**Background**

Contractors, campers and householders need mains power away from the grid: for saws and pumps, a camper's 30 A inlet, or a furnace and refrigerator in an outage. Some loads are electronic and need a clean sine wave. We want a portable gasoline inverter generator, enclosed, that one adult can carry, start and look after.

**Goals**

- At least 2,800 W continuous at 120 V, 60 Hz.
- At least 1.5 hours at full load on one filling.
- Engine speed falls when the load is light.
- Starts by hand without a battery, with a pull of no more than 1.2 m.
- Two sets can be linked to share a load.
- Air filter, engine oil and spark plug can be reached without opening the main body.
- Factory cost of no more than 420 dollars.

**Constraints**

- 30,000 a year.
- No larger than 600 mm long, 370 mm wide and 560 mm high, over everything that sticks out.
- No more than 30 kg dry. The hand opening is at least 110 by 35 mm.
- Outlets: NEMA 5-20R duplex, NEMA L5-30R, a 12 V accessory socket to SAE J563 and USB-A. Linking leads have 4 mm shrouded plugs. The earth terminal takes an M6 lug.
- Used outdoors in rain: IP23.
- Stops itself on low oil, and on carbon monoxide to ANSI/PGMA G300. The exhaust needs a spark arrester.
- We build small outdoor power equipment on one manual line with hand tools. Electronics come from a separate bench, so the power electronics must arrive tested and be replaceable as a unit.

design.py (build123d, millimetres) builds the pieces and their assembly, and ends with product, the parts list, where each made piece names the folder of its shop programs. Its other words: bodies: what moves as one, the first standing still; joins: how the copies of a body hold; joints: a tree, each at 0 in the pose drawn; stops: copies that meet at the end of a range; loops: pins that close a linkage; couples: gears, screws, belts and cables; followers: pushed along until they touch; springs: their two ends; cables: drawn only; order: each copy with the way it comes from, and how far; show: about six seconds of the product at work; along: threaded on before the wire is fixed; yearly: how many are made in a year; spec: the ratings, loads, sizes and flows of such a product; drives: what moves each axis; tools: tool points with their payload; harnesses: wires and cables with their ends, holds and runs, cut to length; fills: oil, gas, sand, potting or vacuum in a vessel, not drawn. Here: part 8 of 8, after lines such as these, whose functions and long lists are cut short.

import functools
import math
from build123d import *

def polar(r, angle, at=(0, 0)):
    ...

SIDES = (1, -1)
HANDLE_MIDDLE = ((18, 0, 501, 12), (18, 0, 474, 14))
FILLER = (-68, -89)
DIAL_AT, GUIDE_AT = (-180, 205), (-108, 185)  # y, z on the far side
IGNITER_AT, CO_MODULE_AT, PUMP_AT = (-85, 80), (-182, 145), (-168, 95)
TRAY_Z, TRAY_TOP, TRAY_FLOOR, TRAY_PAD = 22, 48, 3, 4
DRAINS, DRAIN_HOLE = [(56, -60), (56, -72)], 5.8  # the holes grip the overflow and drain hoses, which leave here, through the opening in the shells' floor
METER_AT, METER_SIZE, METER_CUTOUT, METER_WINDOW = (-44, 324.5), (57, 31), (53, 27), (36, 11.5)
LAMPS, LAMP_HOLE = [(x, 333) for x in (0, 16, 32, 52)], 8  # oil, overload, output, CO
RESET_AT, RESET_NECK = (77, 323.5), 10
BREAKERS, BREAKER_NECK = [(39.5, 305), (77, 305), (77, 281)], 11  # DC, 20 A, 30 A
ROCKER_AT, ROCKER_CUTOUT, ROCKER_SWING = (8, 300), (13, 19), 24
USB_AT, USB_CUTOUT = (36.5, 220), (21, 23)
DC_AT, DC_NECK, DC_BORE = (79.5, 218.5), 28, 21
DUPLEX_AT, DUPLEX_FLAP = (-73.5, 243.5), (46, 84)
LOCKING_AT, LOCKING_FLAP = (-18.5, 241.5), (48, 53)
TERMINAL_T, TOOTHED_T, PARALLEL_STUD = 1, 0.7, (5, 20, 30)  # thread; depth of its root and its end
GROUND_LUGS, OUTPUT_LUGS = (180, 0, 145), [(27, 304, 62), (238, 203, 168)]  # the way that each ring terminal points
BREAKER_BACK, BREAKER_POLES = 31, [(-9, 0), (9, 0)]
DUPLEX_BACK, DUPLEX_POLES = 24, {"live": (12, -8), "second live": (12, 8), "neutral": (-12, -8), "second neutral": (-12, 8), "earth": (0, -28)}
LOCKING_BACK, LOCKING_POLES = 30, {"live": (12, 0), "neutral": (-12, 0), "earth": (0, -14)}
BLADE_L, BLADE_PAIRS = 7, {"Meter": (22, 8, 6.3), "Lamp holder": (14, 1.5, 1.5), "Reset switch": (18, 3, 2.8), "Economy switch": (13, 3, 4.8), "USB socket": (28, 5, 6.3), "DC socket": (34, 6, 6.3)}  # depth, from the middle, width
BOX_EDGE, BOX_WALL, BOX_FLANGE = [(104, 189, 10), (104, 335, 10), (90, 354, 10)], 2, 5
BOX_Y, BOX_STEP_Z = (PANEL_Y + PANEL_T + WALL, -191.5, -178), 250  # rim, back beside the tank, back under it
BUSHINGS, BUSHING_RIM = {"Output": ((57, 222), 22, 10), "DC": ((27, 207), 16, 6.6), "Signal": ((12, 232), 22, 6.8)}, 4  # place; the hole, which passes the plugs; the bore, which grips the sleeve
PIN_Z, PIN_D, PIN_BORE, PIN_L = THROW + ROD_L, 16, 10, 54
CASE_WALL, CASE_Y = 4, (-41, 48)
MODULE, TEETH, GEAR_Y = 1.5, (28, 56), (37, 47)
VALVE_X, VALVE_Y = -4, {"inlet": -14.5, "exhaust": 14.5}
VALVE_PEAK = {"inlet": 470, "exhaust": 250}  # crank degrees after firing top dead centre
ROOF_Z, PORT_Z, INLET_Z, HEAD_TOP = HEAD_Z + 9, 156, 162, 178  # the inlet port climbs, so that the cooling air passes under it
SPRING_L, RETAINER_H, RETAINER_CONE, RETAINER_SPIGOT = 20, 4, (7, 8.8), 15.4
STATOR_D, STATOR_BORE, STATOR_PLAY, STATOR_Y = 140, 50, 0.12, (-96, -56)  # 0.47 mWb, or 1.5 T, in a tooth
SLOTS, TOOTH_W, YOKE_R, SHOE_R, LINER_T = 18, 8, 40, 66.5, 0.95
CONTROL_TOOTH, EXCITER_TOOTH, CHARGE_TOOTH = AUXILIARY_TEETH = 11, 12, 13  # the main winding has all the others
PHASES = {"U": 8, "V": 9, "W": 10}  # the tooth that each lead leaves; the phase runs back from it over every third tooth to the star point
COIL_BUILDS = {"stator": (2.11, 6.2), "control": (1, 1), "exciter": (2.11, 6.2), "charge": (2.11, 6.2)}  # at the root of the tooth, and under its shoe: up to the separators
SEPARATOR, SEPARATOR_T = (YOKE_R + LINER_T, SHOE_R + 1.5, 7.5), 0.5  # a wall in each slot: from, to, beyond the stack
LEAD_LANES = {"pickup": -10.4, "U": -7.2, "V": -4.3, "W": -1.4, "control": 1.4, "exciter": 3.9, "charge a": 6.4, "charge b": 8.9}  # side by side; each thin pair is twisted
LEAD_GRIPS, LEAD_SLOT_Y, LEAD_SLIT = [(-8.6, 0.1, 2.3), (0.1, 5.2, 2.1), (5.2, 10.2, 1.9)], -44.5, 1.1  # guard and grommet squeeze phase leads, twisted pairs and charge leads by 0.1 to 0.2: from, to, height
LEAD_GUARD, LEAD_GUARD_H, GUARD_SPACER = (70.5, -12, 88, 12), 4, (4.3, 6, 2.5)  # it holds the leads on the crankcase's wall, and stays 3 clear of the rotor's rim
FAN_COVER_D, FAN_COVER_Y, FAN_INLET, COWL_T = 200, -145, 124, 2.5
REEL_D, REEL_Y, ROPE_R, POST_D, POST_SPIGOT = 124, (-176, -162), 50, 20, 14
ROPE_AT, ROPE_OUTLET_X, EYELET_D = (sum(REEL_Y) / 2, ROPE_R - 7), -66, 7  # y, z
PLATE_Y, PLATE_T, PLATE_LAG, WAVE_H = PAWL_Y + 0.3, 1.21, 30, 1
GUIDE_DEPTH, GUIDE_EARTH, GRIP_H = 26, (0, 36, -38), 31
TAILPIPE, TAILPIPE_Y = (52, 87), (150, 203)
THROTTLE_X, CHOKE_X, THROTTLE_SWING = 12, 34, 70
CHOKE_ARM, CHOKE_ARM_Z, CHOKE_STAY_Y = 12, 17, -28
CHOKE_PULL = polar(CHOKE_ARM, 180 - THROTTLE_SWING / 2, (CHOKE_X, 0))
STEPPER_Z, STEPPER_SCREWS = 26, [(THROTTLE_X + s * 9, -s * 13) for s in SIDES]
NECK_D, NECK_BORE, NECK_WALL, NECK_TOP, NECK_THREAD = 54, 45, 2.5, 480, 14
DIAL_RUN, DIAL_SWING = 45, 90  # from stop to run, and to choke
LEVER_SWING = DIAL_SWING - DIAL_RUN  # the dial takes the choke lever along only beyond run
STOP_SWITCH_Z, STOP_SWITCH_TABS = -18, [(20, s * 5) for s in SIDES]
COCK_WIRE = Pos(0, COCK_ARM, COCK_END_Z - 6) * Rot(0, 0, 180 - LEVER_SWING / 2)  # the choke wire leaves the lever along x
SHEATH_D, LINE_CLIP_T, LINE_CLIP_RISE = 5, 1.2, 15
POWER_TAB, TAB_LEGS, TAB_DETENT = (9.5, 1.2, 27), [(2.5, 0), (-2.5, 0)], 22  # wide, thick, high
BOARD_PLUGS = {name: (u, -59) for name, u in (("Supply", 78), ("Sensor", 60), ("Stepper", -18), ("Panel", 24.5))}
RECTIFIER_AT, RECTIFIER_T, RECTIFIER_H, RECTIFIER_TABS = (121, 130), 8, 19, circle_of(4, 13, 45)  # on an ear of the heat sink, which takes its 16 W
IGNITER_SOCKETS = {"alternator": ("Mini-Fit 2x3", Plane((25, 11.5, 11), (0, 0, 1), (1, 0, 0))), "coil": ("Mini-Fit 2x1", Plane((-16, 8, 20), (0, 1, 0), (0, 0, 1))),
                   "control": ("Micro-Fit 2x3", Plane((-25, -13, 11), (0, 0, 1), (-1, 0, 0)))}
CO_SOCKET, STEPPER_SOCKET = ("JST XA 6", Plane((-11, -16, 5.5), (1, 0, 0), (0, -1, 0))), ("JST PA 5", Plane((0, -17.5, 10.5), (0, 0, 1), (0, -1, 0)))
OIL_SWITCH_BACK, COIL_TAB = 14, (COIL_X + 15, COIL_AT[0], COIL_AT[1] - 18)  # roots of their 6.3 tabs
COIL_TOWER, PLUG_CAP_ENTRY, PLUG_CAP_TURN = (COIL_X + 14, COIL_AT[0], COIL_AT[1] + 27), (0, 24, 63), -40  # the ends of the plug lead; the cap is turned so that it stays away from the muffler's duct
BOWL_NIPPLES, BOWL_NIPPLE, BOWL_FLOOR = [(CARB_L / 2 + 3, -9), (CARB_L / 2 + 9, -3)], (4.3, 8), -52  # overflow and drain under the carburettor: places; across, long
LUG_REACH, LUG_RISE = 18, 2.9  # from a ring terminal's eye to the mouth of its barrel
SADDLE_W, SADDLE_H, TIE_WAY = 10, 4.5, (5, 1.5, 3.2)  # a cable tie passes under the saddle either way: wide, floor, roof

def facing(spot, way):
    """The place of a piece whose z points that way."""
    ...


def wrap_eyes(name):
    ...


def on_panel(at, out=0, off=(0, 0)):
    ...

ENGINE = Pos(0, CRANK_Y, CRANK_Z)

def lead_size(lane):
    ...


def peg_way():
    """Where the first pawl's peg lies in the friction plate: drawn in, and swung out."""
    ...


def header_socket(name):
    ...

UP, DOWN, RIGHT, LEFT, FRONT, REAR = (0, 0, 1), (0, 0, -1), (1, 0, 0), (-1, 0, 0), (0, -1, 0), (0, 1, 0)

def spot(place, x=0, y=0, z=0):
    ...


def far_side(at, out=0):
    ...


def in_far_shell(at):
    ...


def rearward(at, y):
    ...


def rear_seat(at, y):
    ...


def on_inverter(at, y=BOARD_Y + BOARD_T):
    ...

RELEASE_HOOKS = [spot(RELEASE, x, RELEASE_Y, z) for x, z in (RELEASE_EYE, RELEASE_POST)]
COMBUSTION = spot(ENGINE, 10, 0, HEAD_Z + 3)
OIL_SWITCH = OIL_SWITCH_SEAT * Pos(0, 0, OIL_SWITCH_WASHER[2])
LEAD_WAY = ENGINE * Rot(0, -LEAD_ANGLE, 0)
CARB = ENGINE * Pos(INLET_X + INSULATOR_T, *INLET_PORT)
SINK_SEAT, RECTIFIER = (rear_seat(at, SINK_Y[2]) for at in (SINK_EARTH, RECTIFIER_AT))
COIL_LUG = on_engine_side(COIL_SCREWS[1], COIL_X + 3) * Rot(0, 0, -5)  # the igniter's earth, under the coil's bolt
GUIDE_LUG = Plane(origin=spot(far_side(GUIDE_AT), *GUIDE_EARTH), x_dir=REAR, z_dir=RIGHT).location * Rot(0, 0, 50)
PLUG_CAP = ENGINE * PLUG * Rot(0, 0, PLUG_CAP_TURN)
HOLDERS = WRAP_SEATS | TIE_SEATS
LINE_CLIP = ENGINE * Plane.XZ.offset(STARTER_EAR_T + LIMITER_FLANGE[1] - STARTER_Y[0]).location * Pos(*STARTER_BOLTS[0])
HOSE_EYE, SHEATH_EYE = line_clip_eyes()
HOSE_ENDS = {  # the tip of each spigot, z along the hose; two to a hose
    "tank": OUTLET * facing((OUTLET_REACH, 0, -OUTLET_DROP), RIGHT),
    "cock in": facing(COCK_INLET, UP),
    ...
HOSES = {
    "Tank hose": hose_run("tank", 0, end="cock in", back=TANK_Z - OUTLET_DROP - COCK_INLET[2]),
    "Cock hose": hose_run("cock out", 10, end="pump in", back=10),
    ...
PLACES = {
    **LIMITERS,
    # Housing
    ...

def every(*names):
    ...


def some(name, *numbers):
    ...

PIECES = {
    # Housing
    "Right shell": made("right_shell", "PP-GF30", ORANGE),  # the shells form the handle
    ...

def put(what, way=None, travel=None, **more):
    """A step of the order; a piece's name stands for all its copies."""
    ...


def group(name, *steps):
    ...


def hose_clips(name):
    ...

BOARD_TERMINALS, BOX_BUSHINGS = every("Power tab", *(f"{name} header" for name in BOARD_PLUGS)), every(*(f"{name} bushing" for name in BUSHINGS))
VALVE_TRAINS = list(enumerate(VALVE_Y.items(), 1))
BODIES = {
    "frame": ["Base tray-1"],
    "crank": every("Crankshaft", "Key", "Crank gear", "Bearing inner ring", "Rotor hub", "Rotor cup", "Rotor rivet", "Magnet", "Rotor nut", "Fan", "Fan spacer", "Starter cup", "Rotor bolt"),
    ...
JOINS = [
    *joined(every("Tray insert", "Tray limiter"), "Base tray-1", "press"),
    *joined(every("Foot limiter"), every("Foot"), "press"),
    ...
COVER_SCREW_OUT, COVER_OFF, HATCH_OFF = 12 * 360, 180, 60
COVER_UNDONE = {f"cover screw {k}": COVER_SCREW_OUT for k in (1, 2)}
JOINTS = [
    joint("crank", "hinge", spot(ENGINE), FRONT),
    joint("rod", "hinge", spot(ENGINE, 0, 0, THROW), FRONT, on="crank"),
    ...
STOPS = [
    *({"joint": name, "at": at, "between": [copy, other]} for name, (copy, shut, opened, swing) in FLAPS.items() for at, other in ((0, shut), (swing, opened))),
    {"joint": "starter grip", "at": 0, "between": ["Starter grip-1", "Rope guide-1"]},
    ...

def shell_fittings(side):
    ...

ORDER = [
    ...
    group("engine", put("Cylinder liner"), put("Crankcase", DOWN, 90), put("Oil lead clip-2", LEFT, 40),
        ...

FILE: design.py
          put("Inlet nut", RIGHT, 30), put("Air element", RIGHT, 25), put("Air box lid", RIGHT, 15), put("Air box screw", RIGHT, 15),
          put("Engine bearer", DOWN, 45), put("Bearer nut", DOWN, 45), put("Engine mount", DOWN, 45),
          *(put(clips, path=[[0, 0, 16], [60 * s, 0, 0]]) for clips, s in zip((["Bearer clip-1"], ["Bearer clip-2", "Oil lead clip-1"]), SIDES)),
          *(put(some("Mount nut", k, k + 1), path=[[0, 0, 16], [60 * s, 0, 0]]) for k, s in zip((1, 3), SIDES))),
    *(group(f"choke {k}", put(f"Choke core-{k}"), put(f"Choke winding-{k}", in_place="wound")) for k in (1, 2)),
    group("inverter", put("Heat sink"), put(every("Thyristor bridge", "H bridge"), REAR, 30), put("Power module screw", REAR, 35), put("Inverter board", REAR, 20), put("Board screw", REAR, 25),
          put(every("Bus capacitor", "Film capacitor") + BOARD_TERMINALS, REAR, 15), put("@choke 1", REAR, 55), put("@choke 2", REAR, 55),  # it is potted now, lying on its fins
          put("DC rectifier", REAR, 40), put("Rectifier screw", REAR, 50)),
    group("tank", put("Fuel tank"), put("Filler neck", UP, 10), put("Outlet grommet", DOWN, 10), put("Fuel filter", DOWN, 45)),
    *(group(f"bracket {k}", put(f"Tank bracket-{k}"), put(some("Tank pad", 2 * k - 1, 2 * k), UP, 10)) for k in (1, 2)),
    *(group(name.lower(), put(name), *(put(clip, along=f"{name}-1") for clip in hose_clips(name))) for name in HOSES),

    group("left shell", put("Left shell"), *shell_fittings(-1), put("Handle insert", RIGHT, 12), put(every("Igniter", "CO module", "Fuel pump"), RIGHT, 150), put(["Pump clip-1", "Branch clip-2"], RIGHT, 150), put("Module screw", RIGHT, 165),
          put("@tank", path=[[4, 0, -0.5], [0, 0, -66], [290, 0, 0]]), put("@bracket 2", path=[[2, 0, -20], [290, 0, 0]]), put(some("Bracket screw", 3, 4), RIGHT, 300),
          put(every("Fuel cock", "Cock spindle", "Choke lever"), RIGHT, 170), put("Cock screw", LEFT, 15), put("Fuel dial", LEFT, 15), put("Dial screw", LEFT, 25),
          put("Rope guide", LEFT, 50), put("Guide screw", LEFT, 20), put("Tie mount-4", RIGHT, 280), put("Guide lug", RIGHT, 270), put("Guide earth screw", RIGHT, 280), put("Filler collar", UP, 60)),
    group("right shell", put("Right shell"), *shell_fittings(1), put(some("Grommet", 5, 6), RIGHT, 40), put("@bracket 1", LEFT, 150), put(some("Bracket screw", 1, 2), LEFT, 160),
          put(some("Edge clip", 1, 2), LEFT, 160), put("Edge clip-3", path=[[0, 0, -10], [-160, 0, 0]])),
    group("panel", put("Panel plate"), put(every("Meter", "Meter display"), FRONT, 35), put(every("Lamp holder", "Lamp lens"), FRONT, 30), put(every("Economy switch", "Economy rocker", "Rocker boot"), FRONT, 30),
          put(every("Reset switch", "Reset button"), FRONT, 40), put(every("Parallel socket", "Parallel cap"), FRONT, 40), put(every("USB socket", "USB cap"), FRONT, 50),
          put(every("DC socket", "DC cap"), FRONT, 55), put(every("Reset nut", "Parallel nut", "DC socket nut"), REAR, 45),
          put(every("Breaker", "Breaker button"), REAR, 60), put(every("Breaker nut", "Breaker boot"), FRONT, 25),
          put("Locking outlet", REAR, 50), put("Locking frame", FRONT, 25), put(some("Outlet screw", 3, 4), FRONT, 30),
          put("Locking flap", FRONT, 25), put("Flap pin-2", LEFT, 110), put("Duplex outlet", REAR, 50), put("Duplex frame", FRONT, 25), put(some("Outlet screw", 1, 2), FRONT, 30), put("Duplex flap", FRONT, 25), put("Flap pin-1", LEFT, 55),
          *(put(lug, REAR, 30) for lug in every("Output lug")), put("Terminal nut", REAR, 30), put("Toothed washer-1", REAR, 45), *(put(lug, REAR, 45) for lug in every("Earth lug")[:3]), put("Ground washer-4", REAR, 45),
          put("Ground stud", REAR, 65), put("Ground washer-1", FRONT, 25), put("Ground nut-1", FRONT, 25),
          put("Ground washer-2", FRONT, 20), put("Ground washer-3", FRONT, 20), put("Ground nut-2", FRONT, 20), put(some("Tie mount", 1, 2, 3), REAR, 45)),
    group("front", put("Front cap"), put("Panel insert", FRONT, 40), put("@panel", FRONT, 70), put("Panel screw", FRONT, 40), put("Panel box", REAR, 60), put("Box screw", REAR, 80),
          put(BOX_BUSHINGS + some("Edge clip", 4, 5), REAR, 15)),  # the three tails are drawn through the box as it goes on
    group("fuel cap", put("Fuel cap"), put(every("Vent seal", "Vent stem seal"), UP, 15), put("Vent knob", UP, 15), put("Vent washer", DOWN, 30), put("Vent clip", path=[[-8, 0, 0], [0, 0, -30]]), put("Cap gasket", DOWN, 30)),
    group("service cover", put("Service cover"), put("Cover lining-1", LEFT, 30), put(every("Lining clip")[:4], LEFT, 30)),
    group("far cover", put("Far cover"), put("Cover lining-2", RIGHT, 30), put(every("Lining clip")[4:], RIGHT, 30)),
    put("Base tray"), put(every("Tray insert")[:4], DOWN, 15), put(some("Tray insert", 5, 6, 7), RIGHT, 15), put(some("Tray insert", 8, 9, 10), LEFT, 15),
    put("Tray limiter", DOWN, 30), put("Blanking grommet", DOWN, 15), put("Lead clip", UP, 25),
    put("@engine", UP, 30), put(every("Mount nut")[4:], DOWN, 30), put("@inverter", UP, 340), put("Inverter bolt", DOWN, 45),
    put("@left shell", LEFT, 300), put(["Earth lug-4", "Coil lug-1"], RIGHT, 80), put("Earth lug-5", RIGHT, 80), put("Toothed washer-2", RIGHT, 80), put(["Earth bolt-1", "Coil bolt-2"], RIGHT, 90),
    put("Heat shield", path=[[0, 0, 1], [26, 0, 0], [0, 0, 21], [260, 0, 0]]), *(put(f"@{name.lower()}", in_place="threaded") for name in HOSES),
    put("@right shell", RIGHT, 160), put("Handle screw", RIGHT, 45), put(some("Base screw", 1, 2, 3), RIGHT, 35), put(some("Base screw", 4, 5, 6), LEFT, 35),
    *(put(f"Shield {name}-{k}", path=[[0, 0, off], [0, aft, 0], [70 * s, 0, 0]]) for k, s, aft in zip((1, 2), SIDES, (13, 24)) for name, off in (("bolt", 14), ("nut", -10))),
    put("Foot", DOWN, 10), put("Foot limiter", DOWN, 25), put("Foot screw", DOWN, 35), put("Starter grip", LEFT, 45),
    put("@front", FRONT, 90), put("Rear cap", REAR, 90), put(some("Cap screw", 1, 2, 7, 8), FRONT, 40), put(some("Cap screw", 4, 5, 10, 11), REAR, 40),
    put(some("Cap screw", 3, 6), RIGHT, 25), put(some("Cap screw", 9, 12), LEFT, 25),
    *(put(copy, path=[[0, 20, 0], [70, 0, 0]]) for copy in ("Earth lug-6", "Earth lug-7", "Toothed washer-3", "Earth bolt-2")),  # through the service opening, where the panel's tails are plugged
    put("@service cover", RIGHT, 35), put("@far cover", LEFT, 45), put(some("Cover screw", 1, 2), RIGHT, 25), put(some("Cover screw", 3, 4), LEFT, 35),
    put("Plug hatch", RIGHT, 70), put("Fuel strainer", UP, 85), put("@fuel cap", UP, 45),
]


def lead(d, colour, *spots, of):
    """A rope, pull wire or sheath through places on the frame, or (body, place)."""
    bodies, points = zip(*((s[0], Vector(s[1])) if isinstance(s[0], str) else ("frame", Vector(s)) for s in spots))
    runs = [(b - a).normalized() for a, b in zip(points, points[1:])]
    ways = [(a + b).normalized() for a, b in zip([runs[0], *runs], [*runs, runs[-1]])]
    return {"d": d, "finish": f"{colour} {of}", "through": [[body, tuple(point), tuple(way)] for body, point, way in zip(bodies, points, ways)]}


def at_engine(x, y, z):
    return spot(ENGINE, x, y, z)


CHOKE_SHEATH = [*(spot(far_side(DIAL_AT) * COCK_WIRE, x) for x in (16, 24)), (-92, -138, 246), (-44, -118, 246), *(spot(LINE_CLIP, x, *SHEATH_EYE) for x in (-10, 10, 56, 76)), (97, -96, 249), (98, -34, 290),
                *(spot(CARB, CHOKE_PULL[0], CHOKE_STAY_Y + y, CHOKE_ARM_Z) for y in (-14, 5))]
CABLES = [
    # Starter rope; choke wire and its sheath
    lead(4, "white", ("reel", at_engine(0, ROPE_AT[0], ROPE_R - 8)), at_engine(-50, *ROPE_AT), at_engine(ROPE_OUTLET_X - 3, *ROPE_AT), spot(far_side(GUIDE_AT, -GUIDE_DEPTH - 6)), ("starter grip", spot(far_side(GUIDE_AT, 9 - GUIDE_DEPTH))), of="fabric"),
    lead(1.5, "grey", ("choke lever", spot(far_side(DIAL_AT) * COCK_WIRE)), *CHOKE_SHEATH, ("choke", spot(CARB, *CHOKE_PULL, CHOKE_ARM_Z)), of="steel"),
    lead(SHEATH_D, "black", *CHOKE_SHEATH, of="plastic"),
]


# ---------------------------------------------------------------- wiring

def heading(place, way=UP):
    return tuple(Vector(spot(place, *way)) - place.position)


def terminal(on, by, at, out, **more):
    return {"on": on, "by": by, "at": at, "out": out, **more}


def lug(copy, on, size, place=None):
    """A ring terminal that is one of the pieces, in its stack under a nut or bolt."""
    piece, number = copy.split("-")
    place = place or PLACES[piece][int(number) - 1]
    return terminal(on, f"ring M{size}", spot(place, 0, -LUG_REACH, LUG_RISE), heading(place, FRONT), drawn=copy)


def screwed(on, at, pole, back, way):
    """A ring terminal under a device's screw, pointing that way."""
    x, z = polar(1, way)
    return terminal(on, "ring M4", spot(on_panel(at), *pole, -back - 1), (x, 0, z), row=REAR)


def pushed_on(on, wide, tip, **more):
    """An insulated, locking receptacle on the tab whose tip is at that place."""
    return terminal(on, f"spade {wide}", spot(tip, z=-BLADE_L / 2), heading(tip), **more)


def blade_tip(copy, at, side=0):
    deep, half, _ = BLADE_PAIRS[copy.split("-")[0]]
    return facing(spot(on_panel(at), side * half, 0, -deep - BLADE_L), REAR)


def on_blades(copy, at):
    """The receptacles on both blades of a switch behind the panel; a lamp's pins are soldered and sleeved."""
    _, half, wide = BLADE_PAIRS[copy.split("-")[0]]
    if copy in every("Lamp holder"):
        return terminal(copy, "solder", spot(blade_tip(copy, at)), REAR, row=RIGHT, pitch=2 * half)
    return pushed_on(copy, wide, blade_tip(copy, at), row=UP, pins={str(k): spot(blade_tip(copy, at, -s), z=-BLADE_L / 2) for k, s in enumerate(SIDES, 1)})


def flag(copy, at, side, way):
    """An insulated flag receptacle, whose wire leaves along the panel and stays off the box's back."""
    return terminal(copy, "flag 6.3", spot(blade_tip(copy, at, side), z=-2), way)


def plugged(on, place, socket, **more):
    mouth = place * socket[1].location
    return terminal(on, socket[0], spot(mouth), heading(mouth), row=heading(mouth, RIGHT), **more)


def on_header(name, **more):
    return plugged(f"{name} header-1", on_inverter(BOARD_PLUGS[name]), header_socket(name), **more)


def on_power_tab(k, **more):
    tip = PLACES["Power tab"][k - 1] * Pos(0, 0, POWER_TAB[2])
    return pushed_on(f"Power tab-{k}", POWER_TAB[0], tip, row=heading(tip, RIGHT), amps=40, keyed="by the length and colour of its wire", **more)


def on_rectifier(k, **more):
    return pushed_on("DC rectifier-1", 6.3, RECTIFIER * Pos(*RECTIFIER_TABS[k], RECTIFIER_H), keyed="yellow on the AC tabs, orange on plus, blue on minus", **more)


def on_coil(tooth, r, side):
    """Where a wire leaves a coil's end turns, toward the next tooth (1) or the one before (-1)."""
    kind = dict(zip(AUXILIARY_TEETH, ("control", "exciter", "charge"))).get(tooth % SLOTS, "stator")
    number = 1 + sum(k not in AUXILIARY_TEETH for k in range(tooth % SLOTS)) * (kind == "stator")
    (root, shoe), place = COIL_BUILDS[kind], ENGINE * Rot(0, -tooth * 360 / SLOTS, 0)
    crest = STATOR_Y[1] + LINER_T + root + (shoe - root) * (r - YOKE_R) / (SHOE_R - YOKE_R)
    return terminal(f"{kind.title()} coil-{number}", "lead", spot(place, r, crest, 2 * side), heading(place, (0, 1, side)))


def at_stator(r, tooth, y):
    return spot(ENGINE * Rot(0, -tooth * 360 / SLOTS, 0), r, y)


def breakout(at, along, **more):
    return {"at": at, "along": along, **more}


def holder(name):
    """The copy that holds a harness at this spot, and its place."""
    return next((f"{piece}-{list(places).index(name) + 1}", places[name]) for piece, places in HOLDERS.items() if name in places)


def tie(name, along, d, **more):
    """A heat-stabilised cable tie round a bundle of that diameter, on its saddle."""
    copy, place = holder(name)
    return {name: breakout(spot(place, z=SADDLE_H + d / 2), along, tie=copy, **more)}


def wrapped(name, eye=0, **more):
    copy, place = holder(name)
    return {name: breakout(spot(place, 0, *wrap_eyes(copy.split("-")[0])[eye]), heading(place, RIGHT), by=copy, **more)}


def bushing(name):
    return breakout(spot(rear_seat(BUSHINGS[name][0], BOX_Y[2] - BOX_WALL / 2)), REAR, by=f"{name} bushing-1", after=f"{name} bushing-1")


def in_grommet(lane):
    return {f"{lane} grommet": breakout(spot(LEAD_WAY, FAN_COVER_D / 2 - 2, LEAD_SLOT_Y, LEAD_LANES[lane]), heading(LEAD_WAY, RIGHT), by="Lead grommet-1", after="Lead grommet-1")}


def out_of_stator(*lanes):
    """Each lead is held under the guard, and again in the grommet."""
    guard = lambda lane: breakout(spot(LEAD_WAY, sum(LEAD_GUARD[::2]) / 2, CASE_Y[0] - lead_size(lane) / 2, LEAD_LANES[lane]), heading(LEAD_WAY, RIGHT), by="Lead guard-1", after="@lead guard")
    return {name: hold for lane in lanes for name, hold in {f"{lane} guard": guard(lane), **in_grommet(lane)}.items()}


def run(start, end, length, *points, **more):
    return {"via": [start, length, *points, end], **more}


def wires(size, amps, *rows):
    """Wires of one size and current; each row is net, from, to, colour."""
    return [[net, start, end, f"{size} {colour}", amps] for net, start, end, colour in rows]


# Supplies, at 4800 rpm
# - Main winding, 15 coils in star, 190 V 480 Hz 12 A under load: three leads to the thyristor bridge (Alternator harness).
# - Charge coil, 17.5 V 9 A: to the DC rectifier. Control coil, 20 V 0.5 A: to the inverter's board (both Alternator).
# - Exciter coil, 220 V 0.15 A: to the igniter, which has its 10 V from 220 rpm, or 1.1 m/s of rope (Engine signals).
# - Inverter, 120 V 60 Hz 26.7 A: to the studs of the parallel sockets, where a second set's current joins it (Output). From there each outlet has its own neutral, and its own live
#   through its breaker, 30 A or 20 A, so that no lead carries more than 30 A. The meter hangs on the duplex outlet's second screws, on the same wire (Panel links, Duplex feed).
# - DC rectifier, 12 V 8.3 A: plus through the 10 A breaker to the 12 V socket and the USB charger, minus straight (DC).
# - Inverter's controller, 12 V 0.4 A behind its own fuse and regulator: drives the throttle stepper and the overload and output lamps; reads the economy rocker and the reset button (Control, Panel signals).
# - Inverter's 5 V regulator, through a 0.1 A resettable fuse and the sensor plug: to the CO module, 20 mA (Control).
# - Igniter: reads pickup and oil switch (Engine signals), the cock's stop switch and the CO module (Control); fires the coil (Ignition); lights the oil lamp. The CO module lights its own.
#   That module holds its line only while it is powered and the air is good; without this the igniter cuts the spark once the first 10 s of a start are over.
#   Coil, spark plug and oil switch return through the crankcase to the igniter's lug under the coil's bolt.
# - Earth: both outlets and the panel to the ground stud, the stud to the heat sink (Output), that to the crankcase (Control), and that to the rope guide (Ignition). Neutral floats.
SLEEVE, GLASS_SLEEVE, EARTH = "sleeve", "white braid", "green-yellow"  # PVC in the housing; silicone-coated glass braid on the engine
WIRE_30A, WIRE_20A, WIRE_DC, WIRE_SIGNAL, WIRE_WARM = "AWG10 flex 600 V", "AWG12 flex 600 V", "AWG16 600 V", "AWG22", "AWG22 PTFE"
PANEL_WIRED, BOX_SHUT, ON_TRAY, FAR_SIDE_ON, ENGINE_EARTHED, NEAR_SIDE_ON, FRONT_ON = "Tie mount-1", "Edge clip-4", "Inverter bolt-1", "@left shell", "Earth bolt-1", "Handle screw-1", "Earth bolt-2"  # steps of the order
GUARD_TO_GROMMET, HOSE_TAIL = 19, 15  # free lengths: of the stator's leads; of the float bowl's hoses under the tray
PANEL_PLUG = (136, -138, 239)  # the pair that parts panel and housing hangs inside the service opening
PANEL_PAIRS = [("overload", "GND", "LAMP_1", "red"), ("output", "GND", "LAMP_2", "white"), ("economy", "GND", "ECONOMY", "grey"), ("reset", "GND", "RESET", "violet"),
               ("oil", "OIL_LAMP-", "OIL_LAMP+", "yellow"), ("co", "CO_LAMP-", "CO_LAMP+", "orange")]  # in the order of its poles: device, return, line, the line's colour


def panel_pair(k, far, first=1):
    """Both wires of a lamp or switch, from the panel plug to two poles of an end."""
    _, back, line, colour = PANEL_PAIRS[k]
    return wires(WIRE_SIGNAL, 0.02, (back, f"panel.{2 * k + 1}", f"{far}.{first}", "black"), (line, f"panel.{2 * k + 2}", f"{far}.{first + 1}", colour))


def link_wire(name, net, wire, amps, start, end, length, *points):
    """A single wire, laid by itself from one terminal to another."""
    ends = {f"{name} in": start, f"{name} out": end}
    return {"ends": ends, "runs": [run(*ends, length, *points)], "wires": [[net, *(f"{end}.1" for end in ends), wire, amps]]}


def wire_set(name, after, links):
    """Single wires that are fitted at one step."""
    return {"name": name, "after": after, "ends": {key: end for link in links for key, end in link["ends"].items()}, **{key: [row for link in links for row in link[key]] for key in ("runs", "wires")}}


def on_breaker(k, pole, way):
    return screwed(f"Breaker-{k}", BREAKERS[k - 1], BREAKER_POLES[pole], BREAKER_BACK, way)


def on_duplex(pole, way):
    return screwed("Duplex outlet-1", DUPLEX_AT, DUPLEX_POLES[pole], DUPLEX_BACK, way)


def on_locking(pole, way):
    return screwed("Locking outlet-1", LOCKING_AT, LOCKING_POLES[pole], LOCKING_BACK, way)


def on_stud(k):
    return lug(f"Output lug-{k}", f"Parallel socket-{1 + (k > len(OUTPUT_LUGS[0]))}", PARALLEL_STUD[0])


def crossover(net, r, first, last, length):
    """The winding's own wire in a sleeve, laced over the end turns from one coil to another."""
    points = [at_stator(r, tooth + 0.5, STATOR_Y[1] + SEPARATOR[2] + 1.5) for tooth in range(first, last)]
    return link_wire(f"tooth {first % SLOTS} to {last % SLOTS}", net, "2 mm2 PTFE white", 12, on_coil(first, r, 1), on_coil(last, r, -1), length, *points)


def bowl_hose(name, k, upper, lower):
    """A bare hose from the float bowl, falling all the way: threaded through the tray, which grips it, and then pushed onto its nipple."""
    x, y = DRAINS[k]
    floor = TRAY_Z + TRAY_FLOOR / 2
    return {"name": name, "after": ON_TRAY,
            "ends": {"bowl": terminal("Carburettor-1", "fitting", spot(CARB, *BOWL_NIPPLES[k], BOWL_FLOOR - 1), DOWN, fitted_in_place=True), "mouth": {"by": "open", "at": (x, y, floor - HOSE_TAIL), "out": UP}},
            "holds": {**wrapped("fan cover", k), "tray": breakout((x, y, floor), UP, by="Base tray-1")},
            "runs": [run("bowl", "fan cover", upper), run("fan cover", "tray", lower, (110 + 4 * k, y + 28, 136), (96, y + 2, 89), (67, y, 57)), run("tray", "mouth", HOSE_TAIL)],
            "cables": [{"kind": "pink PU hose 6x4", "d": 6, "from": "bowl", "to": "mouth"}]}


ALTERNATOR_LANES = (*PHASES, "control", "charge a", "charge b")
ALTERNATOR = {
    "name": "Alternator", "after": "Stator bolt-1",
    "ends": {**{f"{phase} coil": on_coil(tooth, 56, 1) for phase, tooth in PHASES.items()}, "control coil": {**on_coil(CONTROL_TOOTH, 53, -1), "pitch": 1.5},
             "charge a": on_coil(CHARGE_TOOTH, 52, -1), "charge b": on_coil(CHARGE_TOOTH, 59, -1),
             **{f"{phase} tab": on_power_tab(k, after=ON_TRAY) for k, phase in enumerate(PHASES, 1)}, "supply": on_header("Supply", after=ON_TRAY),
             "rectifier a": on_rectifier(0, after=ON_TRAY), "rectifier b": on_rectifier(2, after=ON_TRAY)},
    "holds": {**out_of_stator(*ALTERNATOR_LANES), "gather": breakout((-110, -12, 89), FRONT), **wrapped("left bearer", after="Mount nut-4"),
              **tie("alternator", FRONT, 7, after=ON_TRAY), "riser": breakout((-92, -138, 100), UP), **tie("charge left", RIGHT, 4.6, after=ON_TRAY),
              **tie("charge right", RIGHT, 4.6, after=ON_TRAY), "fork": breakout((121, -126, 98), UP)},
    "runs": [run("U coil", "U guard", 58, at_stator(59, 8.8, -43.5), at_stator(64, 9.8, -43)),
             run("V coil", "V guard", 42, at_stator(59, 9.8, -43.5)),
             run("W coil", "W guard", 29),
             run("control coil", "control guard", 34, cover="twisted"),
             run("charge a", "charge a guard", 59, at_stator(54, 12.2, -44), at_stator(61, 11.2, -43)),
             run("charge b", "charge b guard", 57, at_stator(61, 12.2, -44), at_stator(65, 11.3, -43)),
             *(run(f"{lane} guard", f"{lane} grommet", GUARD_TO_GROMMET) for lane in ALTERNATOR_LANES),
             run("U grommet", "gather", 40),
             run("V grommet", "gather", 40),
             run("W grommet", "gather", 40),
             run("control grommet", "gather", 40, cover="twisted"),
             run("charge a grommet", "gather", 41),
             run("charge b grommet", "gather", 42),
             run("gather", "left bearer", 21, cover=GLASS_SLEEVE),
             run("left bearer", "alternator", 101, (-109, -60, 83), (-104, -80, 56), cover=GLASS_SLEEVE),  # slack for the engine's shaking
             run("alternator", "riser", 71, (-95, -136, 62), cover=GLASS_SLEEVE),
             run("riser", "U tab", 60, (-92, -136, 132)),
             run("riser", "V tab", 43),
             run("riser", "W tab", 31),
             run("alternator", "supply", 60, (-86, -136, 52), cover="twisted"),
             run("alternator", "charge left", 76, (-84, -128, 44), (-60, -122, 43), cover=GLASS_SLEEVE),
             run("charge left", "charge right", 65, cover=GLASS_SLEEVE),
             run("charge right", "fork", 124, (90, -120, 47), (116, -122, 68), cover=GLASS_SLEEVE),
             run("fork", "rectifier a", 38),
             run("fork", "rectifier b", 60, (108, -128, 126))],
    "wires": [*wires("AWG14 PTFE", 12, *((phase, f"{phase} coil.1", f"{phase} tab.1", colour) for phase, colour in zip(PHASES, ("brown", "blue", "grey")))),
              *wires("AWG16 PTFE", 9.2, ("CHARGE_A", "charge a.1", "rectifier a.1", "yellow"), ("CHARGE_B", "charge b.1", "rectifier b.1", "yellow")),
              *wires(WIRE_WARM, 0.5, ("COIL", "control coil.1", "supply.1", "orange"), ("GND", "control coil.2", "supply.2", "black"))],
}
ENGINE_SIGNALS = {
    "name": "Engine signals", "after": "Pickup bolt-1",
    "ends": {"exciter": {**on_coil(EXCITER_TOOTH, 49, -1), "pitch": 1.5}, "pickup": terminal("Pickup coil-1", "lead", at_engine(-90, -59, -9), DOWN, row=RIGHT, pitch=1.5),
             "oil switch": pushed_on("Oil switch-1", 6.3, OIL_SWITCH * Pos(0, 0, OIL_SWITCH_BACK + BLADE_L)),
             "igniter": plugged("Igniter-1", in_far_shell(IGNITER_AT), IGNITER_SOCKETS["alternator"], after=FAR_SIDE_ON)},
    "holds": {**out_of_stator("exciter"), **in_grommet("pickup"), "pairs": breakout((-110, 14, 98), LEFT), "join": breakout((-125, -10, 95), FRONT),
              **wrapped("rear mount", after="Mount nut-3"), **wrapped("engine foot")},
    "runs": [run("exciter", "exciter guard", 45, at_stator(56, 11.1, -43), cover="twisted"),
             run("exciter guard", "exciter grommet", GUARD_TO_GROMMET, cover="twisted"),
             run("pickup", "pickup grommet", 42, at_engine(-87, -58, -25), spot(LEAD_WAY, 89, -51, -12), cover="twisted"),  # well outside the rotor
             run("exciter grommet", "pairs", 30, (-97, 16, 93), cover="twisted"),
             run("pickup grommet", "pairs", 23, cover="twisted"),
             run("pairs", "join", 32, cover=GLASS_SLEEVE),  # the bow takes the engine's shaking
             run("oil switch", "rear mount", 109, (-52, 168, 88), (-96, 162, 87), cover=GLASS_SLEEVE),
             run("rear mount", "engine foot", 95, (-109, 80, 92), cover=GLASS_SLEEVE),
             run("engine foot", "join", 51, (-116, 14, 92), cover=GLASS_SLEEVE),
             run("join", "igniter", 42, cover=GLASS_SLEEVE)],
    "wires": [*wires(WIRE_WARM, 0.15, ("EXCITER_A", "exciter.1", "igniter.1", "red"), ("EXCITER_B", "exciter.2", "igniter.4", "brown")),
              *wires(WIRE_WARM, 0.02, ("PICKUP+", "pickup.1", "igniter.3", "blue"), ("PICKUP-", "pickup.2", "igniter.6", "white")),
              *wires("AWG18 silicone", 0.02, ("OIL_LOW", "oil switch.1", "igniter.2", "yellow"))],
}
IGNITION = {
    "name": "Ignition", "after": "Guide earth screw-1",
    "ends": {"igniter": plugged("Igniter-1", in_far_shell(IGNITER_AT), IGNITER_SOCKETS["coil"]), "rope guide": lug("Guide lug-1", "Rope guide-1", 4, GUIDE_LUG),
             "coil": pushed_on("Ignition coil-1", 6.3, ENGINE * facing(COIL_TAB, DOWN) * Pos(0, 0, BLADE_L), after=ENGINE_EARTHED),
             "coil foot": {**lug("Coil lug-1", "Ignition coil-1", 5, COIL_LUG), "after": "Coil lug-1"}, "guide bond": {**lug("Earth lug-5", "Earth bolt-1", 6), "after": ENGINE_EARTHED}},
    "holds": {**tie("guide", UP, 4), "left": breakout((-86, -103, 66), (0.3, 0, -1)), **tie("ignition left", RIGHT, 7, after=FAR_SIDE_ON), **tie("ignition middle", RIGHT, 7, after=FAR_SIDE_ON),
              **tie("ignition right", RIGHT, 7, after=FAR_SIDE_ON), **wrapped("right bearer", after=FAR_SIDE_ON), "rear": breakout((111, 20, 93), (0, 1, 0.3)), "under coil": breakout((90, 50, 138), (-0.3, 0.2, 1))},
    "runs": [run("rope guide", "guide", 59, (-112, -84, 192)),
             run("guide", "left", 100, (-112, -98, 122), (-95, -109, 92)),
             run("igniter", "left", 37, cover="twisted"),
             run("left", "ignition left", 38, cover=GLASS_SLEEVE),
             run("ignition left", "ignition middle", 60, cover=GLASS_SLEEVE),
             run("ignition middle", "ignition right", 60, cover=GLASS_SLEEVE),
             run("ignition right", "right bearer", 121, (96, -97, 52), (110, -70, 81), cover=GLASS_SLEEVE),  # slack for the engine's shaking
             run("right bearer", "rear", 54, cover=GLASS_SLEEVE),
             run("rear", "guide bond", 57, (104, 39, 99), (88, 43, 102)),
             run("rear", "under coil", 63, cover=GLASS_SLEEVE),
             run("under coil", "coil", 23),
             run("under coil", "coil foot", 44)],
    "wires": [*wires("AWG18 silicone", 1, ("IGNITION", "igniter.1", "coil.1", "orange"), ("IGNITION_RETURN", "igniter.2", "coil foot.1", "black")),
              *wires(WIRE_20A, 0, ("PE", "rope guide.1", "guide bond.1", EARTH))],
}
PLUG_LEAD = {  # stiff and short; no clip, as the cap has to come off the plug
    "name": "Plug lead", "after": "Coil bolt-1",
    "ends": {"coil": terminal("Ignition coil-1", "lead", at_engine(*COIL_TOWER), UP), "cap": terminal("Plug cap-1", "screw", spot(PLUG_CAP, *PLUG_CAP_ENTRY), heading(PLUG_CAP, REAR))},
    "runs": [run("coil", "cap", 160, (87, 72, 254), (89, 103, 300))],
    "cables": [{"kind": "1x1 silicone ignition cable 30 kV", "d": 7, "from": "coil", "to": "cap", "cores": [["SPARK", "1", "1", "black", 0.1]]}],
}
CONTROL = {
    "name": "Control", "after": "Cock screw-1",
    "ends": {"panel": {"by": "Micro-Fit 2x6", "at": PANEL_PLUG, "out": REAR, "row": RIGHT, "mates": "Panel signals.panel", "after": FRONT_ON},
             "stepper": plugged("Stepper case-1", CARB * Pos(THROTTLE_X, 0, STEPPER_Z), STEPPER_SOCKET, after=FAR_SIDE_ON),
             **{f"{name.lower()} header": on_header(name, after=FAR_SIDE_ON) for name in ("Stepper", "Panel", "Sensor")},
             "igniter": plugged("Igniter-1", in_far_shell(IGNITER_AT), IGNITER_SOCKETS["control"]), "co": plugged("CO module-1", in_far_shell(CO_MODULE_AT), CO_SOCKET),
             "stop": pushed_on("Fuel cock-1", 4.8, facing(spot(far_side(DIAL_AT), STOP_SWITCH_TABS[0][0], 0, STOP_SWITCH_Z - BLADE_L), RIGHT), row=UP, pitch=math.dist(*STOP_SWITCH_TABS)),
             "sink": {**lug("Earth lug-6", "Earth bolt-2", 6), "after": FRONT_ON}, "engine bond": {**lug("Earth lug-4", "Earth bolt-1", 6), "after": ENGINE_EARTHED}},
    "holds": {**tie("bracket", REAR, 7, after=NEAR_SIDE_ON), **tie("post top", UP, 9.6, after=NEAR_SIDE_ON), **tie("post foot", UP, 9.6, after=NEAR_SIDE_ON), **wrapped("shroud", after=FAR_SIDE_ON),
              **tie("control right", RIGHT, 7.7, after=FAR_SIDE_ON), **tie("control middle", RIGHT, 7.7, after=FAR_SIDE_ON), "to panel header": breakout((2, -138, 44), RIGHT),
              **tie("control inner", RIGHT, 4.3, after=FAR_SIDE_ON), "to sensor header": breakout((-78, -150, 43), (1, 0.3, 0)), **tie("control left", RIGHT, 5.2, after=FAR_SIDE_ON),
              "corner": breakout((-131, -172, 61), FRONT), **wrapped("pump"), **wrapped("module")},
    "runs": [run("panel", "bracket", 31, cover=SLEEVE),
             run("bracket", "post top", 61, cover=SLEEVE),
             run("stepper", "shroud", 108, (78, -2, 336), (74, -14, 310), (70, -2, 289), cover=GLASS_SLEEVE),
             run("shroud", "post top", 148, (72, 6, 245), (100, -28, 228), (126, -60, 218), cover=GLASS_SLEEVE),  # slack for the engine's shaking
             run("sink", "post top", 137, (130, -163, 195), (133, -128, 213), (133, -90, 219)),
             run("post top", "post foot", 81, cover=SLEEVE),
             run("post foot", "engine bond", 146, (131, -56, 97), (122, -28, 103), (110, 6, 110), (100, 21, 104), (86, 24, 102), dressed=True),  # slack for the engine's shaking
             run("post foot", "control right", 127, (133, -71, 99), (133, -83, 83), (132, -102, 72), (128, -122, 65), (120, -134, 56), (109, -138, 47), cover=SLEEVE, dressed=True),
             run("control right", "control middle", 65, cover=SLEEVE),
             run("control middle", "stepper header", 40),
             run("control middle", "to panel header", 30, cover=SLEEVE),
             run("to panel header", "panel header", 46),
             run("to panel header", "control inner", 34, cover=SLEEVE),
             run("control inner", "to sensor header", 48, cover=SLEEVE),
             run("to sensor header", "sensor header", 38, (-64, -148, 52)),
             run("to sensor header", "control left", 19, cover=SLEEVE),
             run("control left", "corner", 52, (-118, -153, 55), cover=SLEEVE),
             run("corner", "igniter", 56, cover=SLEEVE),
             run("corner", "pump", 59, (-131, -200, 70), cover=SLEEVE),
             run("pump", "co", 38),
             run("pump", "module", 54, cover=SLEEVE),
             run("module", "stop", 85, (-124, -220, 186), (-111, -209, 203), cover=SLEEVE)],

    "wires": [*(wire for k in range(4) for wire in panel_pair(k, "panel header", 2 * k + 1)), *panel_pair(4, "igniter", 5), *panel_pair(5, "co", 5),
              *wires(WIRE_WARM, 0.12, *((net, f"stepper header.{pole}", f"stepper.{pole}", colour) for pole, (net, colour) in enumerate(
                  (("+12V", "red"), ("COIL_4", "orange"), ("COIL_3", "yellow"), ("COIL_2", "pink"), ("COIL_1", "blue")), 1))),
              *wires(WIRE_SIGNAL, 0.02, ("SENSOR_5V", "sensor header.1", "co.1", "red"), ("GND", "sensor header.3", "co.2", "black"),
                     ("CO_GOOD", "co.3", "igniter.2", "blue"), ("CO_RETURN", "co.4", "igniter.3", "brown")),
              *wires("AWG20", 0.15, ("STOP", "stop.1", "igniter.1", "white"), ("STOP_RETURN", "stop.2", "igniter.4", "black")), *wires(WIRE_30A, 0, ("PE", "sink.1", "engine bond.1", EARTH))],
}
OUTPUT = {
    "name": "Output", "after": PANEL_WIRED,
    "ends": {"live stud": on_stud(2), "neutral stud": on_stud(4), "ground stud": lug("Earth lug-2", "Ground stud-1", 6),
             "live tab": on_power_tab(4, after=FRONT_ON), "neutral tab": on_power_tab(5, after=FRONT_ON), "sink": {**lug("Earth lug-7", "Earth bolt-2", 6), "after": FRONT_ON}},
    "holds": {"inside": breakout((57, -192, 222), REAR), "bushing": bushing("Output"), "outside": breakout((72, -144, 199), (0.55, 0.1, -0.8))},
    "runs": [run("live stud", "inside", 40),
             run("neutral stud", "inside", 41),
             run("ground stud", "inside", 72, (46, -230, 201), (56, -212, 214)),
             run("inside", "bushing", 13, cover=SLEEVE),
             run("bushing", "outside", 49, cover=SLEEVE),
             run("outside", "live tab", 58, (85, -138, 172)),
             run("outside", "neutral tab", 124, (94, -134, 168), (96, -136, 116)),
             run("outside", "sink", 52)],
    "wires": [*wires(WIRE_30A, 26.7, ("LIVE", "live tab.1", "live stud.1", "red"), ("NEUTRAL", "neutral tab.1", "neutral stud.1", "white")), *wires(WIRE_30A, 0, ("PE", "sink.1", "ground stud.1", EARTH))],
}
PANEL_LINKS = wire_set("Panel links", PANEL_WIRED, [
    link_wire("feed 30 A", "LIVE", f"{WIRE_30A} red", 26.7, on_stud(1), on_breaker(3, 1, 207), 32),
    link_wire("feed 20 A", "LIVE", f"{WIRE_20A} red", 20, on_stud(3), on_breaker(2, 0, 230), 34),
    link_wire("live 30 A", "LIVE_30A", f"{WIRE_30A} red", 26.7, on_breaker(3, 0, 190), on_locking("live", 45), 66),
    link_wire("neutral 30 A", "NEUTRAL", f"{WIRE_30A} white", 26.7, on_stud(5), on_locking("neutral", 40), 97, (44, -208, 244), (5, -203, 251), (-12, -205, 254)),
    link_wire("earth 30 A", "PE", f"{WIRE_30A} {EARTH}", 0, lug("Earth lug-1", "Ground stud-1", 6), on_locking("earth", 245), 51, (-28, -225, 201)),
    link_wire("earth 20 A", "PE", f"{WIRE_20A} {EARTH}", 0, lug("Earth lug-3", "Ground stud-1", 6), on_duplex("earth", 350), 61, (-28, -233, 214)),
    link_wire("meter live", "LIVE_20A", f"{WIRE_20A} red", 0.01, on_duplex("second live", 70), flag("Meter-1", METER_AT, 1, DOWN), 64),
    link_wire("meter neutral", "NEUTRAL", f"{WIRE_20A} white", 0.01, on_duplex("second neutral", 70), flag("Meter-1", METER_AT, -1, DOWN), 68),
])
DUPLEX_FEED = {
    "name": "Duplex feed", "after": PANEL_WIRED,
    "ends": {"breaker": on_breaker(2, 1, 225), "stud": on_stud(6), "live": on_duplex("live", 60), "neutral": on_duplex("neutral", 55)},
    "holds": tie("duplex", RIGHT, 8),
    "runs": [run("breaker", "duplex", 118, (58, -203, 290), (14, -212, 283)),
             run("stud", "duplex", 104, (44, -208, 264), (14, -218, 274)),
             run("duplex", "live", 59, (-43, -224, 268)),
             run("duplex", "neutral", 86, (-42, -221, 281), (-57, -211, 269))],
    "wires": wires(WIRE_20A, 20, ("LIVE_20A", "breaker.1", "live.1", "red"), ("NEUTRAL", "stud.1", "neutral.1", "white")),
}
DC = {
    "name": "DC", "after": PANEL_WIRED,
    "ends": {"plus": on_rectifier(3, after=FRONT_ON), "minus": on_rectifier(1, after=FRONT_ON), "line": on_breaker(1, 0, 235), "load": on_breaker(1, 1, 255),
             "plus splice": breakout((43, -197, 250), DOWN, by="splice"), "minus splice": breakout((50, -197, 201), RIGHT, by="splice"),
             **{f"{name} {pole}": flag(copy, at, side, way) for name, copy, at in (("socket", "DC socket-1", DC_AT), ("usb", "USB socket-1", USB_AT)) for pole, side, way in (("plus", 1, UP), ("minus", -1, DOWN))}},
    "holds": {"bushing": bushing("DC"), **tie("dc tail", RIGHT, 6.8, after=BOX_SHUT), "fork": breakout((121, -130, 162), UP)},
    "runs": [run("bushing", "line", 104, (24, -196, 220), (22, -197, 252), (19, -203, 280)),
             run("load", "plus splice", 49, (42, -200, 280)),
             run("plus splice", "usb plus", 32),
             run("plus splice", "socket plus", 59, (56, -196, 237), (76, -200, 236)),
             run("bushing", "minus splice", 34),
             run("minus splice", "usb minus", 33),
             run("minus splice", "socket minus", 33),
             run("bushing", "dc tail", 72, (46, -161, 207), cover=SLEEVE),
             run("dc tail", "fork", 77, (114, -152, 200), cover=SLEEVE),
             run("fork", "plus", 35),
             run("fork", "minus", 55, (118, -132, 132))],
    "wires": [*wires(WIRE_DC, 8.3, ("DC+", "plus.1", "line.1", "orange"), ("DC_OUT", "load.1", "plus splice.1", "orange"), ("DC_OUT", "plus splice.1", "socket plus.1", "orange"),
                     ("DC-", "minus.1", "minus splice.1", "blue"), ("DC-", "minus splice.1", "socket minus.1", "blue")),
              *wires(WIRE_DC, 1.5, ("DC_OUT", "plus splice.1", "usb plus.1", "orange"), ("DC-", "minus splice.1", "usb minus.1", "blue"))],
}
PANEL_SIGNALS = {
    "name": "Panel signals", "after": PANEL_WIRED,
    "ends": {"panel": {"by": "Micro-Fit 2x6", "at": PANEL_PLUG, "out": FRONT, "row": RIGHT, "mates": "Control.panel", "after": FRONT_ON},
             **{name: on_blades(copy, at) for name, copy, at in zip(("oil", "overload", "output", "co"), every("Lamp holder"), LAMPS)},
             "economy": on_blades("Economy switch-1", ROCKER_AT), "reset": on_blades("Reset switch-1", RESET_AT)},
    "holds": {**tie("lamps", RIGHT, 3.8), "top": breakout((20, -232, 310), UP), **tie("plate", UP, 7), "bushing": bushing("Signal"), **tie("signal tail", RIGHT, 7, after=BOX_SHUT)},
    "runs": [run("co", "lamps", 43, (56, -215, 328), (56, -228, 323)),
             run("reset", "lamps", 65, (70, -202, 323), (62, -218, 321)),
             run("lamps", "top", 28),
             run("oil", "top", 45, (6, -214, 328), (16, -225, 321)),
             run("overload", "top", 39, (17, -214, 327), (19, -225, 320)),
             run("output", "top", 41, (28, -214, 328), (22, -225, 321)),
             run("top", "plate", 37, cover=SLEEVE),
             run("economy", "plate", 50, (6, -208, 294), (9, -222, 289)),
             run("plate", "bushing", 78, cover=SLEEVE),
             run("bushing", "signal tail", 89, (36, -158, 236), cover=SLEEVE),
             run("signal tail", "panel", 59, cover=SLEEVE)],
    "wires": [wire for k, (name, *_) in enumerate(PANEL_PAIRS) for wire in panel_pair(k, name)],
}
WINDING = wire_set("Winding", "Slot separator-1", [  # five coils in series to a phase, and the star point
    *(crossover(f"{phase}{k + 1}", r, tooth - 3 * k - 3, tooth - 3 * k, length) for (phase, tooth), (r, length) in zip(PHASES.items(), ((44, 47), (47.5, 50), (51, 54))) for k in range(4)),
    *(crossover("STAR", 58, tooth - 12, tooth - 11, 19) for tooth in list(PHASES.values())[:2])])
BOWL_HOSES = [bowl_hose("Bowl overflow", 0, 92, 194), bowl_hose("Bowl drain", 1, 97, 206)]
HARNESSES = [WINDING, ALTERNATOR, ENGINE_SIGNALS, PLUG_LEAD, *BOWL_HOSES, CONTROL, IGNITION, PANEL_LINKS, DUPLEX_FEED, OUTPUT, DC, PANEL_SIGNALS]

product = {
    "name": "Portable gasoline inverter generator, 3200 W",
    "yearly": 30000,
    "pieces": PIECES,
    "bodies": BODIES,
    "joins": JOINS,
    "joints": JOINTS,
    "stops": STOPS,
    "loops": [
        {"between": ["rod", "piston"], "at": spot(ENGINE, 0, 0, PIN_Z), "axis": FRONT},
        *({"between": ["friction plate", f"pawl {k}"], "type": "slot", "at": spot(ENGINE, s * x, PLATE_Y + PLATE_T / 2, s * z), "axis": FRONT, "along": (s * (far_x - x), 0, s * (far_z - z))}
          for (x, z), (far_x, far_z) in [peg_way()] for k, s in enumerate(SIDES, 1)),
    ],
    "couples": [
        {"follows": "cam", "drive": "crank", "ratio": -TEETH[0] / TEETH[1], "between": ["Cam gear-1", "Crank gear-1"]},
        {"follows": "reel", "drive": "starter grip", "ratio": math.degrees(1 / ROPE_R), "cable": True},
        {"follows": "choke", "drive": "choke lever", "ratio": THROTTLE_SWING / LEVER_SWING, "cable": True},
    ],
    "followers": [{"joint": "choke lever", "between": ["Choke lever-1", "Cock spindle-1"], "toward": -1}] + [follower for k, (valve, _) in VALVE_TRAINS for follower in (
        {"joint": f"{valve} tappet", "between": [f"Tappet-{k}", "Camshaft-1", *(["Decompressor-1"] if valve == "exhaust" else [])], "toward": -1},
        {"joint": f"{valve} rocker", "between": [f"Rocker arm-{k}", f"Pushrod-{k}"], "toward": -1},
        {"joint": f"{valve} valve", "between": [f"Lash cap-{k}", f"Adjusting screw-{k}"], "toward": -1})],
    "springs": [
        *({"copy": f"Valve spring-{k}", "from": ["frame", spot(ENGINE, VALVE_X, y, HEAD_TOP)], "to": [f"{valve} valve", spot(ENGINE, VALVE_X, y, HEAD_TOP + SPRING_L)]} for k, (valve, y) in VALVE_TRAINS),
        {"copy": "Decompressor spring-1", "from": ["decompressor", RELEASE_HOOKS[0]], "to": ["cam", RELEASE_HOOKS[1]]},
    ],
    "drives": [
        {"joint": "crank", "by": ["Crankcase-1", "Crankshaft-1"], "rated": 7.8, "peak": 9.5, "speed": 4800 * 6, "brake": False},  # the engine, 159 cc at 6.2 bar, 3.9 kW at 4800 rpm: it drives through piston and rod
        {"joint": "throttle", "by": ["Stepper case-1", "Stepper shaft-1"], "rated": 0.02, "peak": 0.03, "speed": 200, "brake": False},
    ],
    "tools": [],
    "fills": [{"in": "Crankcase-1", "of": "mineral oil", "litres": 0.45}, {"in": "Heat sink-1", "of": "potting", "litres": 0.53}],  # and 4 litres of petrol in use
    "cables": CABLES,
    "harnesses": HARNESSES,
    "order": ORDER,
    "show": [
        {"move": {"vent": 90, "fuel dial": DIAL_SWING, "friction plate": PLATE_LAG}, "seconds": 0.6},
        {"move": {"starter grip": 2 * math.tau * ROPE_R, "crank": 720}, "seconds": 1.2},
        {"move": {"friction plate": 0}, "seconds": 0.2},
        {"move": {"starter grip": 0, "crank": 1440, "fuel dial": DIAL_RUN}, "seconds": 1, "steady": True},
        {"move": {"crank": 2880, "throttle": THROTTLE_SWING, "duplex flap": 110, "locking flap": 110, "usb cap": 90, "dc cap": 90}, "seconds": 1.6, "steady": True},
        {"move": {"crank": 4320, "economy rocker": ROCKER_SWING, "throttle": 25}, "seconds": 1.4, "steady": True},
        {"move": {"crank": 4680, "fuel dial": 0, "throttle": 0, **COVER_UNDONE}, "seconds": 0.7},
        {"move": {"service cover": COVER_OFF, "plug hatch": HATCH_OFF}, "seconds": 0.9},
    ],
    "spec": {"size": [534, 328, 501], "grams": 24200,
             "volts": 120, "amps": 26.7, "hz": 60, "watts": 3200, "ka": 1, "watts_lost": 490, "cooling": "forced air", "ip": "IP23",
             "hot": {"Exhaust pipe-1": 500, "Muffler front-1": 350, "Muffler back-1": 300, "Tailpipe-1": 330, "Muffler duct-1": 95, "Cylinder head-1": 205},  # estimates, at full load in the cooling air
             "flows": [{"of": "air", "in": spot(CARB, 2), "out": COMBUSTION, "open": {"crank": VALVE_PEAK["inlet"]}, "shut": {"crank": 0}},
                       {"of": "exhaust gas", "in": COMBUSTION, "out": spot(rearward(TAILPIPE, TAILPIPE_Y[1] - 2)), "open": {"crank": VALVE_PEAK["exhaust"]}, "shut": {"crank": 0}},
                       {"of": "petrol", "in": (*FILLER, NECK_TOP - 10), "out": spot(HOSE_ENDS["carburettor"], 0, 0, -4), "open": {"fuel dial": DIAL_RUN}, "shut": {"fuel dial": 0}}],
             "loads": [{"on": "Right shell-1", "newtons": 305, "way": UP, "at": (8, 0, HANDLE_MIDDLE[1][2])}],  # carried by its handle, with fuel and oil
             "mates": [["Ground stud-1", "stud M6"], ["Earth lug-1", "lug M6"], ["Duplex outlet-1", "5-20R outlet"], ["Locking outlet-1", "L5-30R outlet"],
                       ["DC socket-1", "J563 accessory outlet"], ["USB socket-1", "USB-A"]]},
}
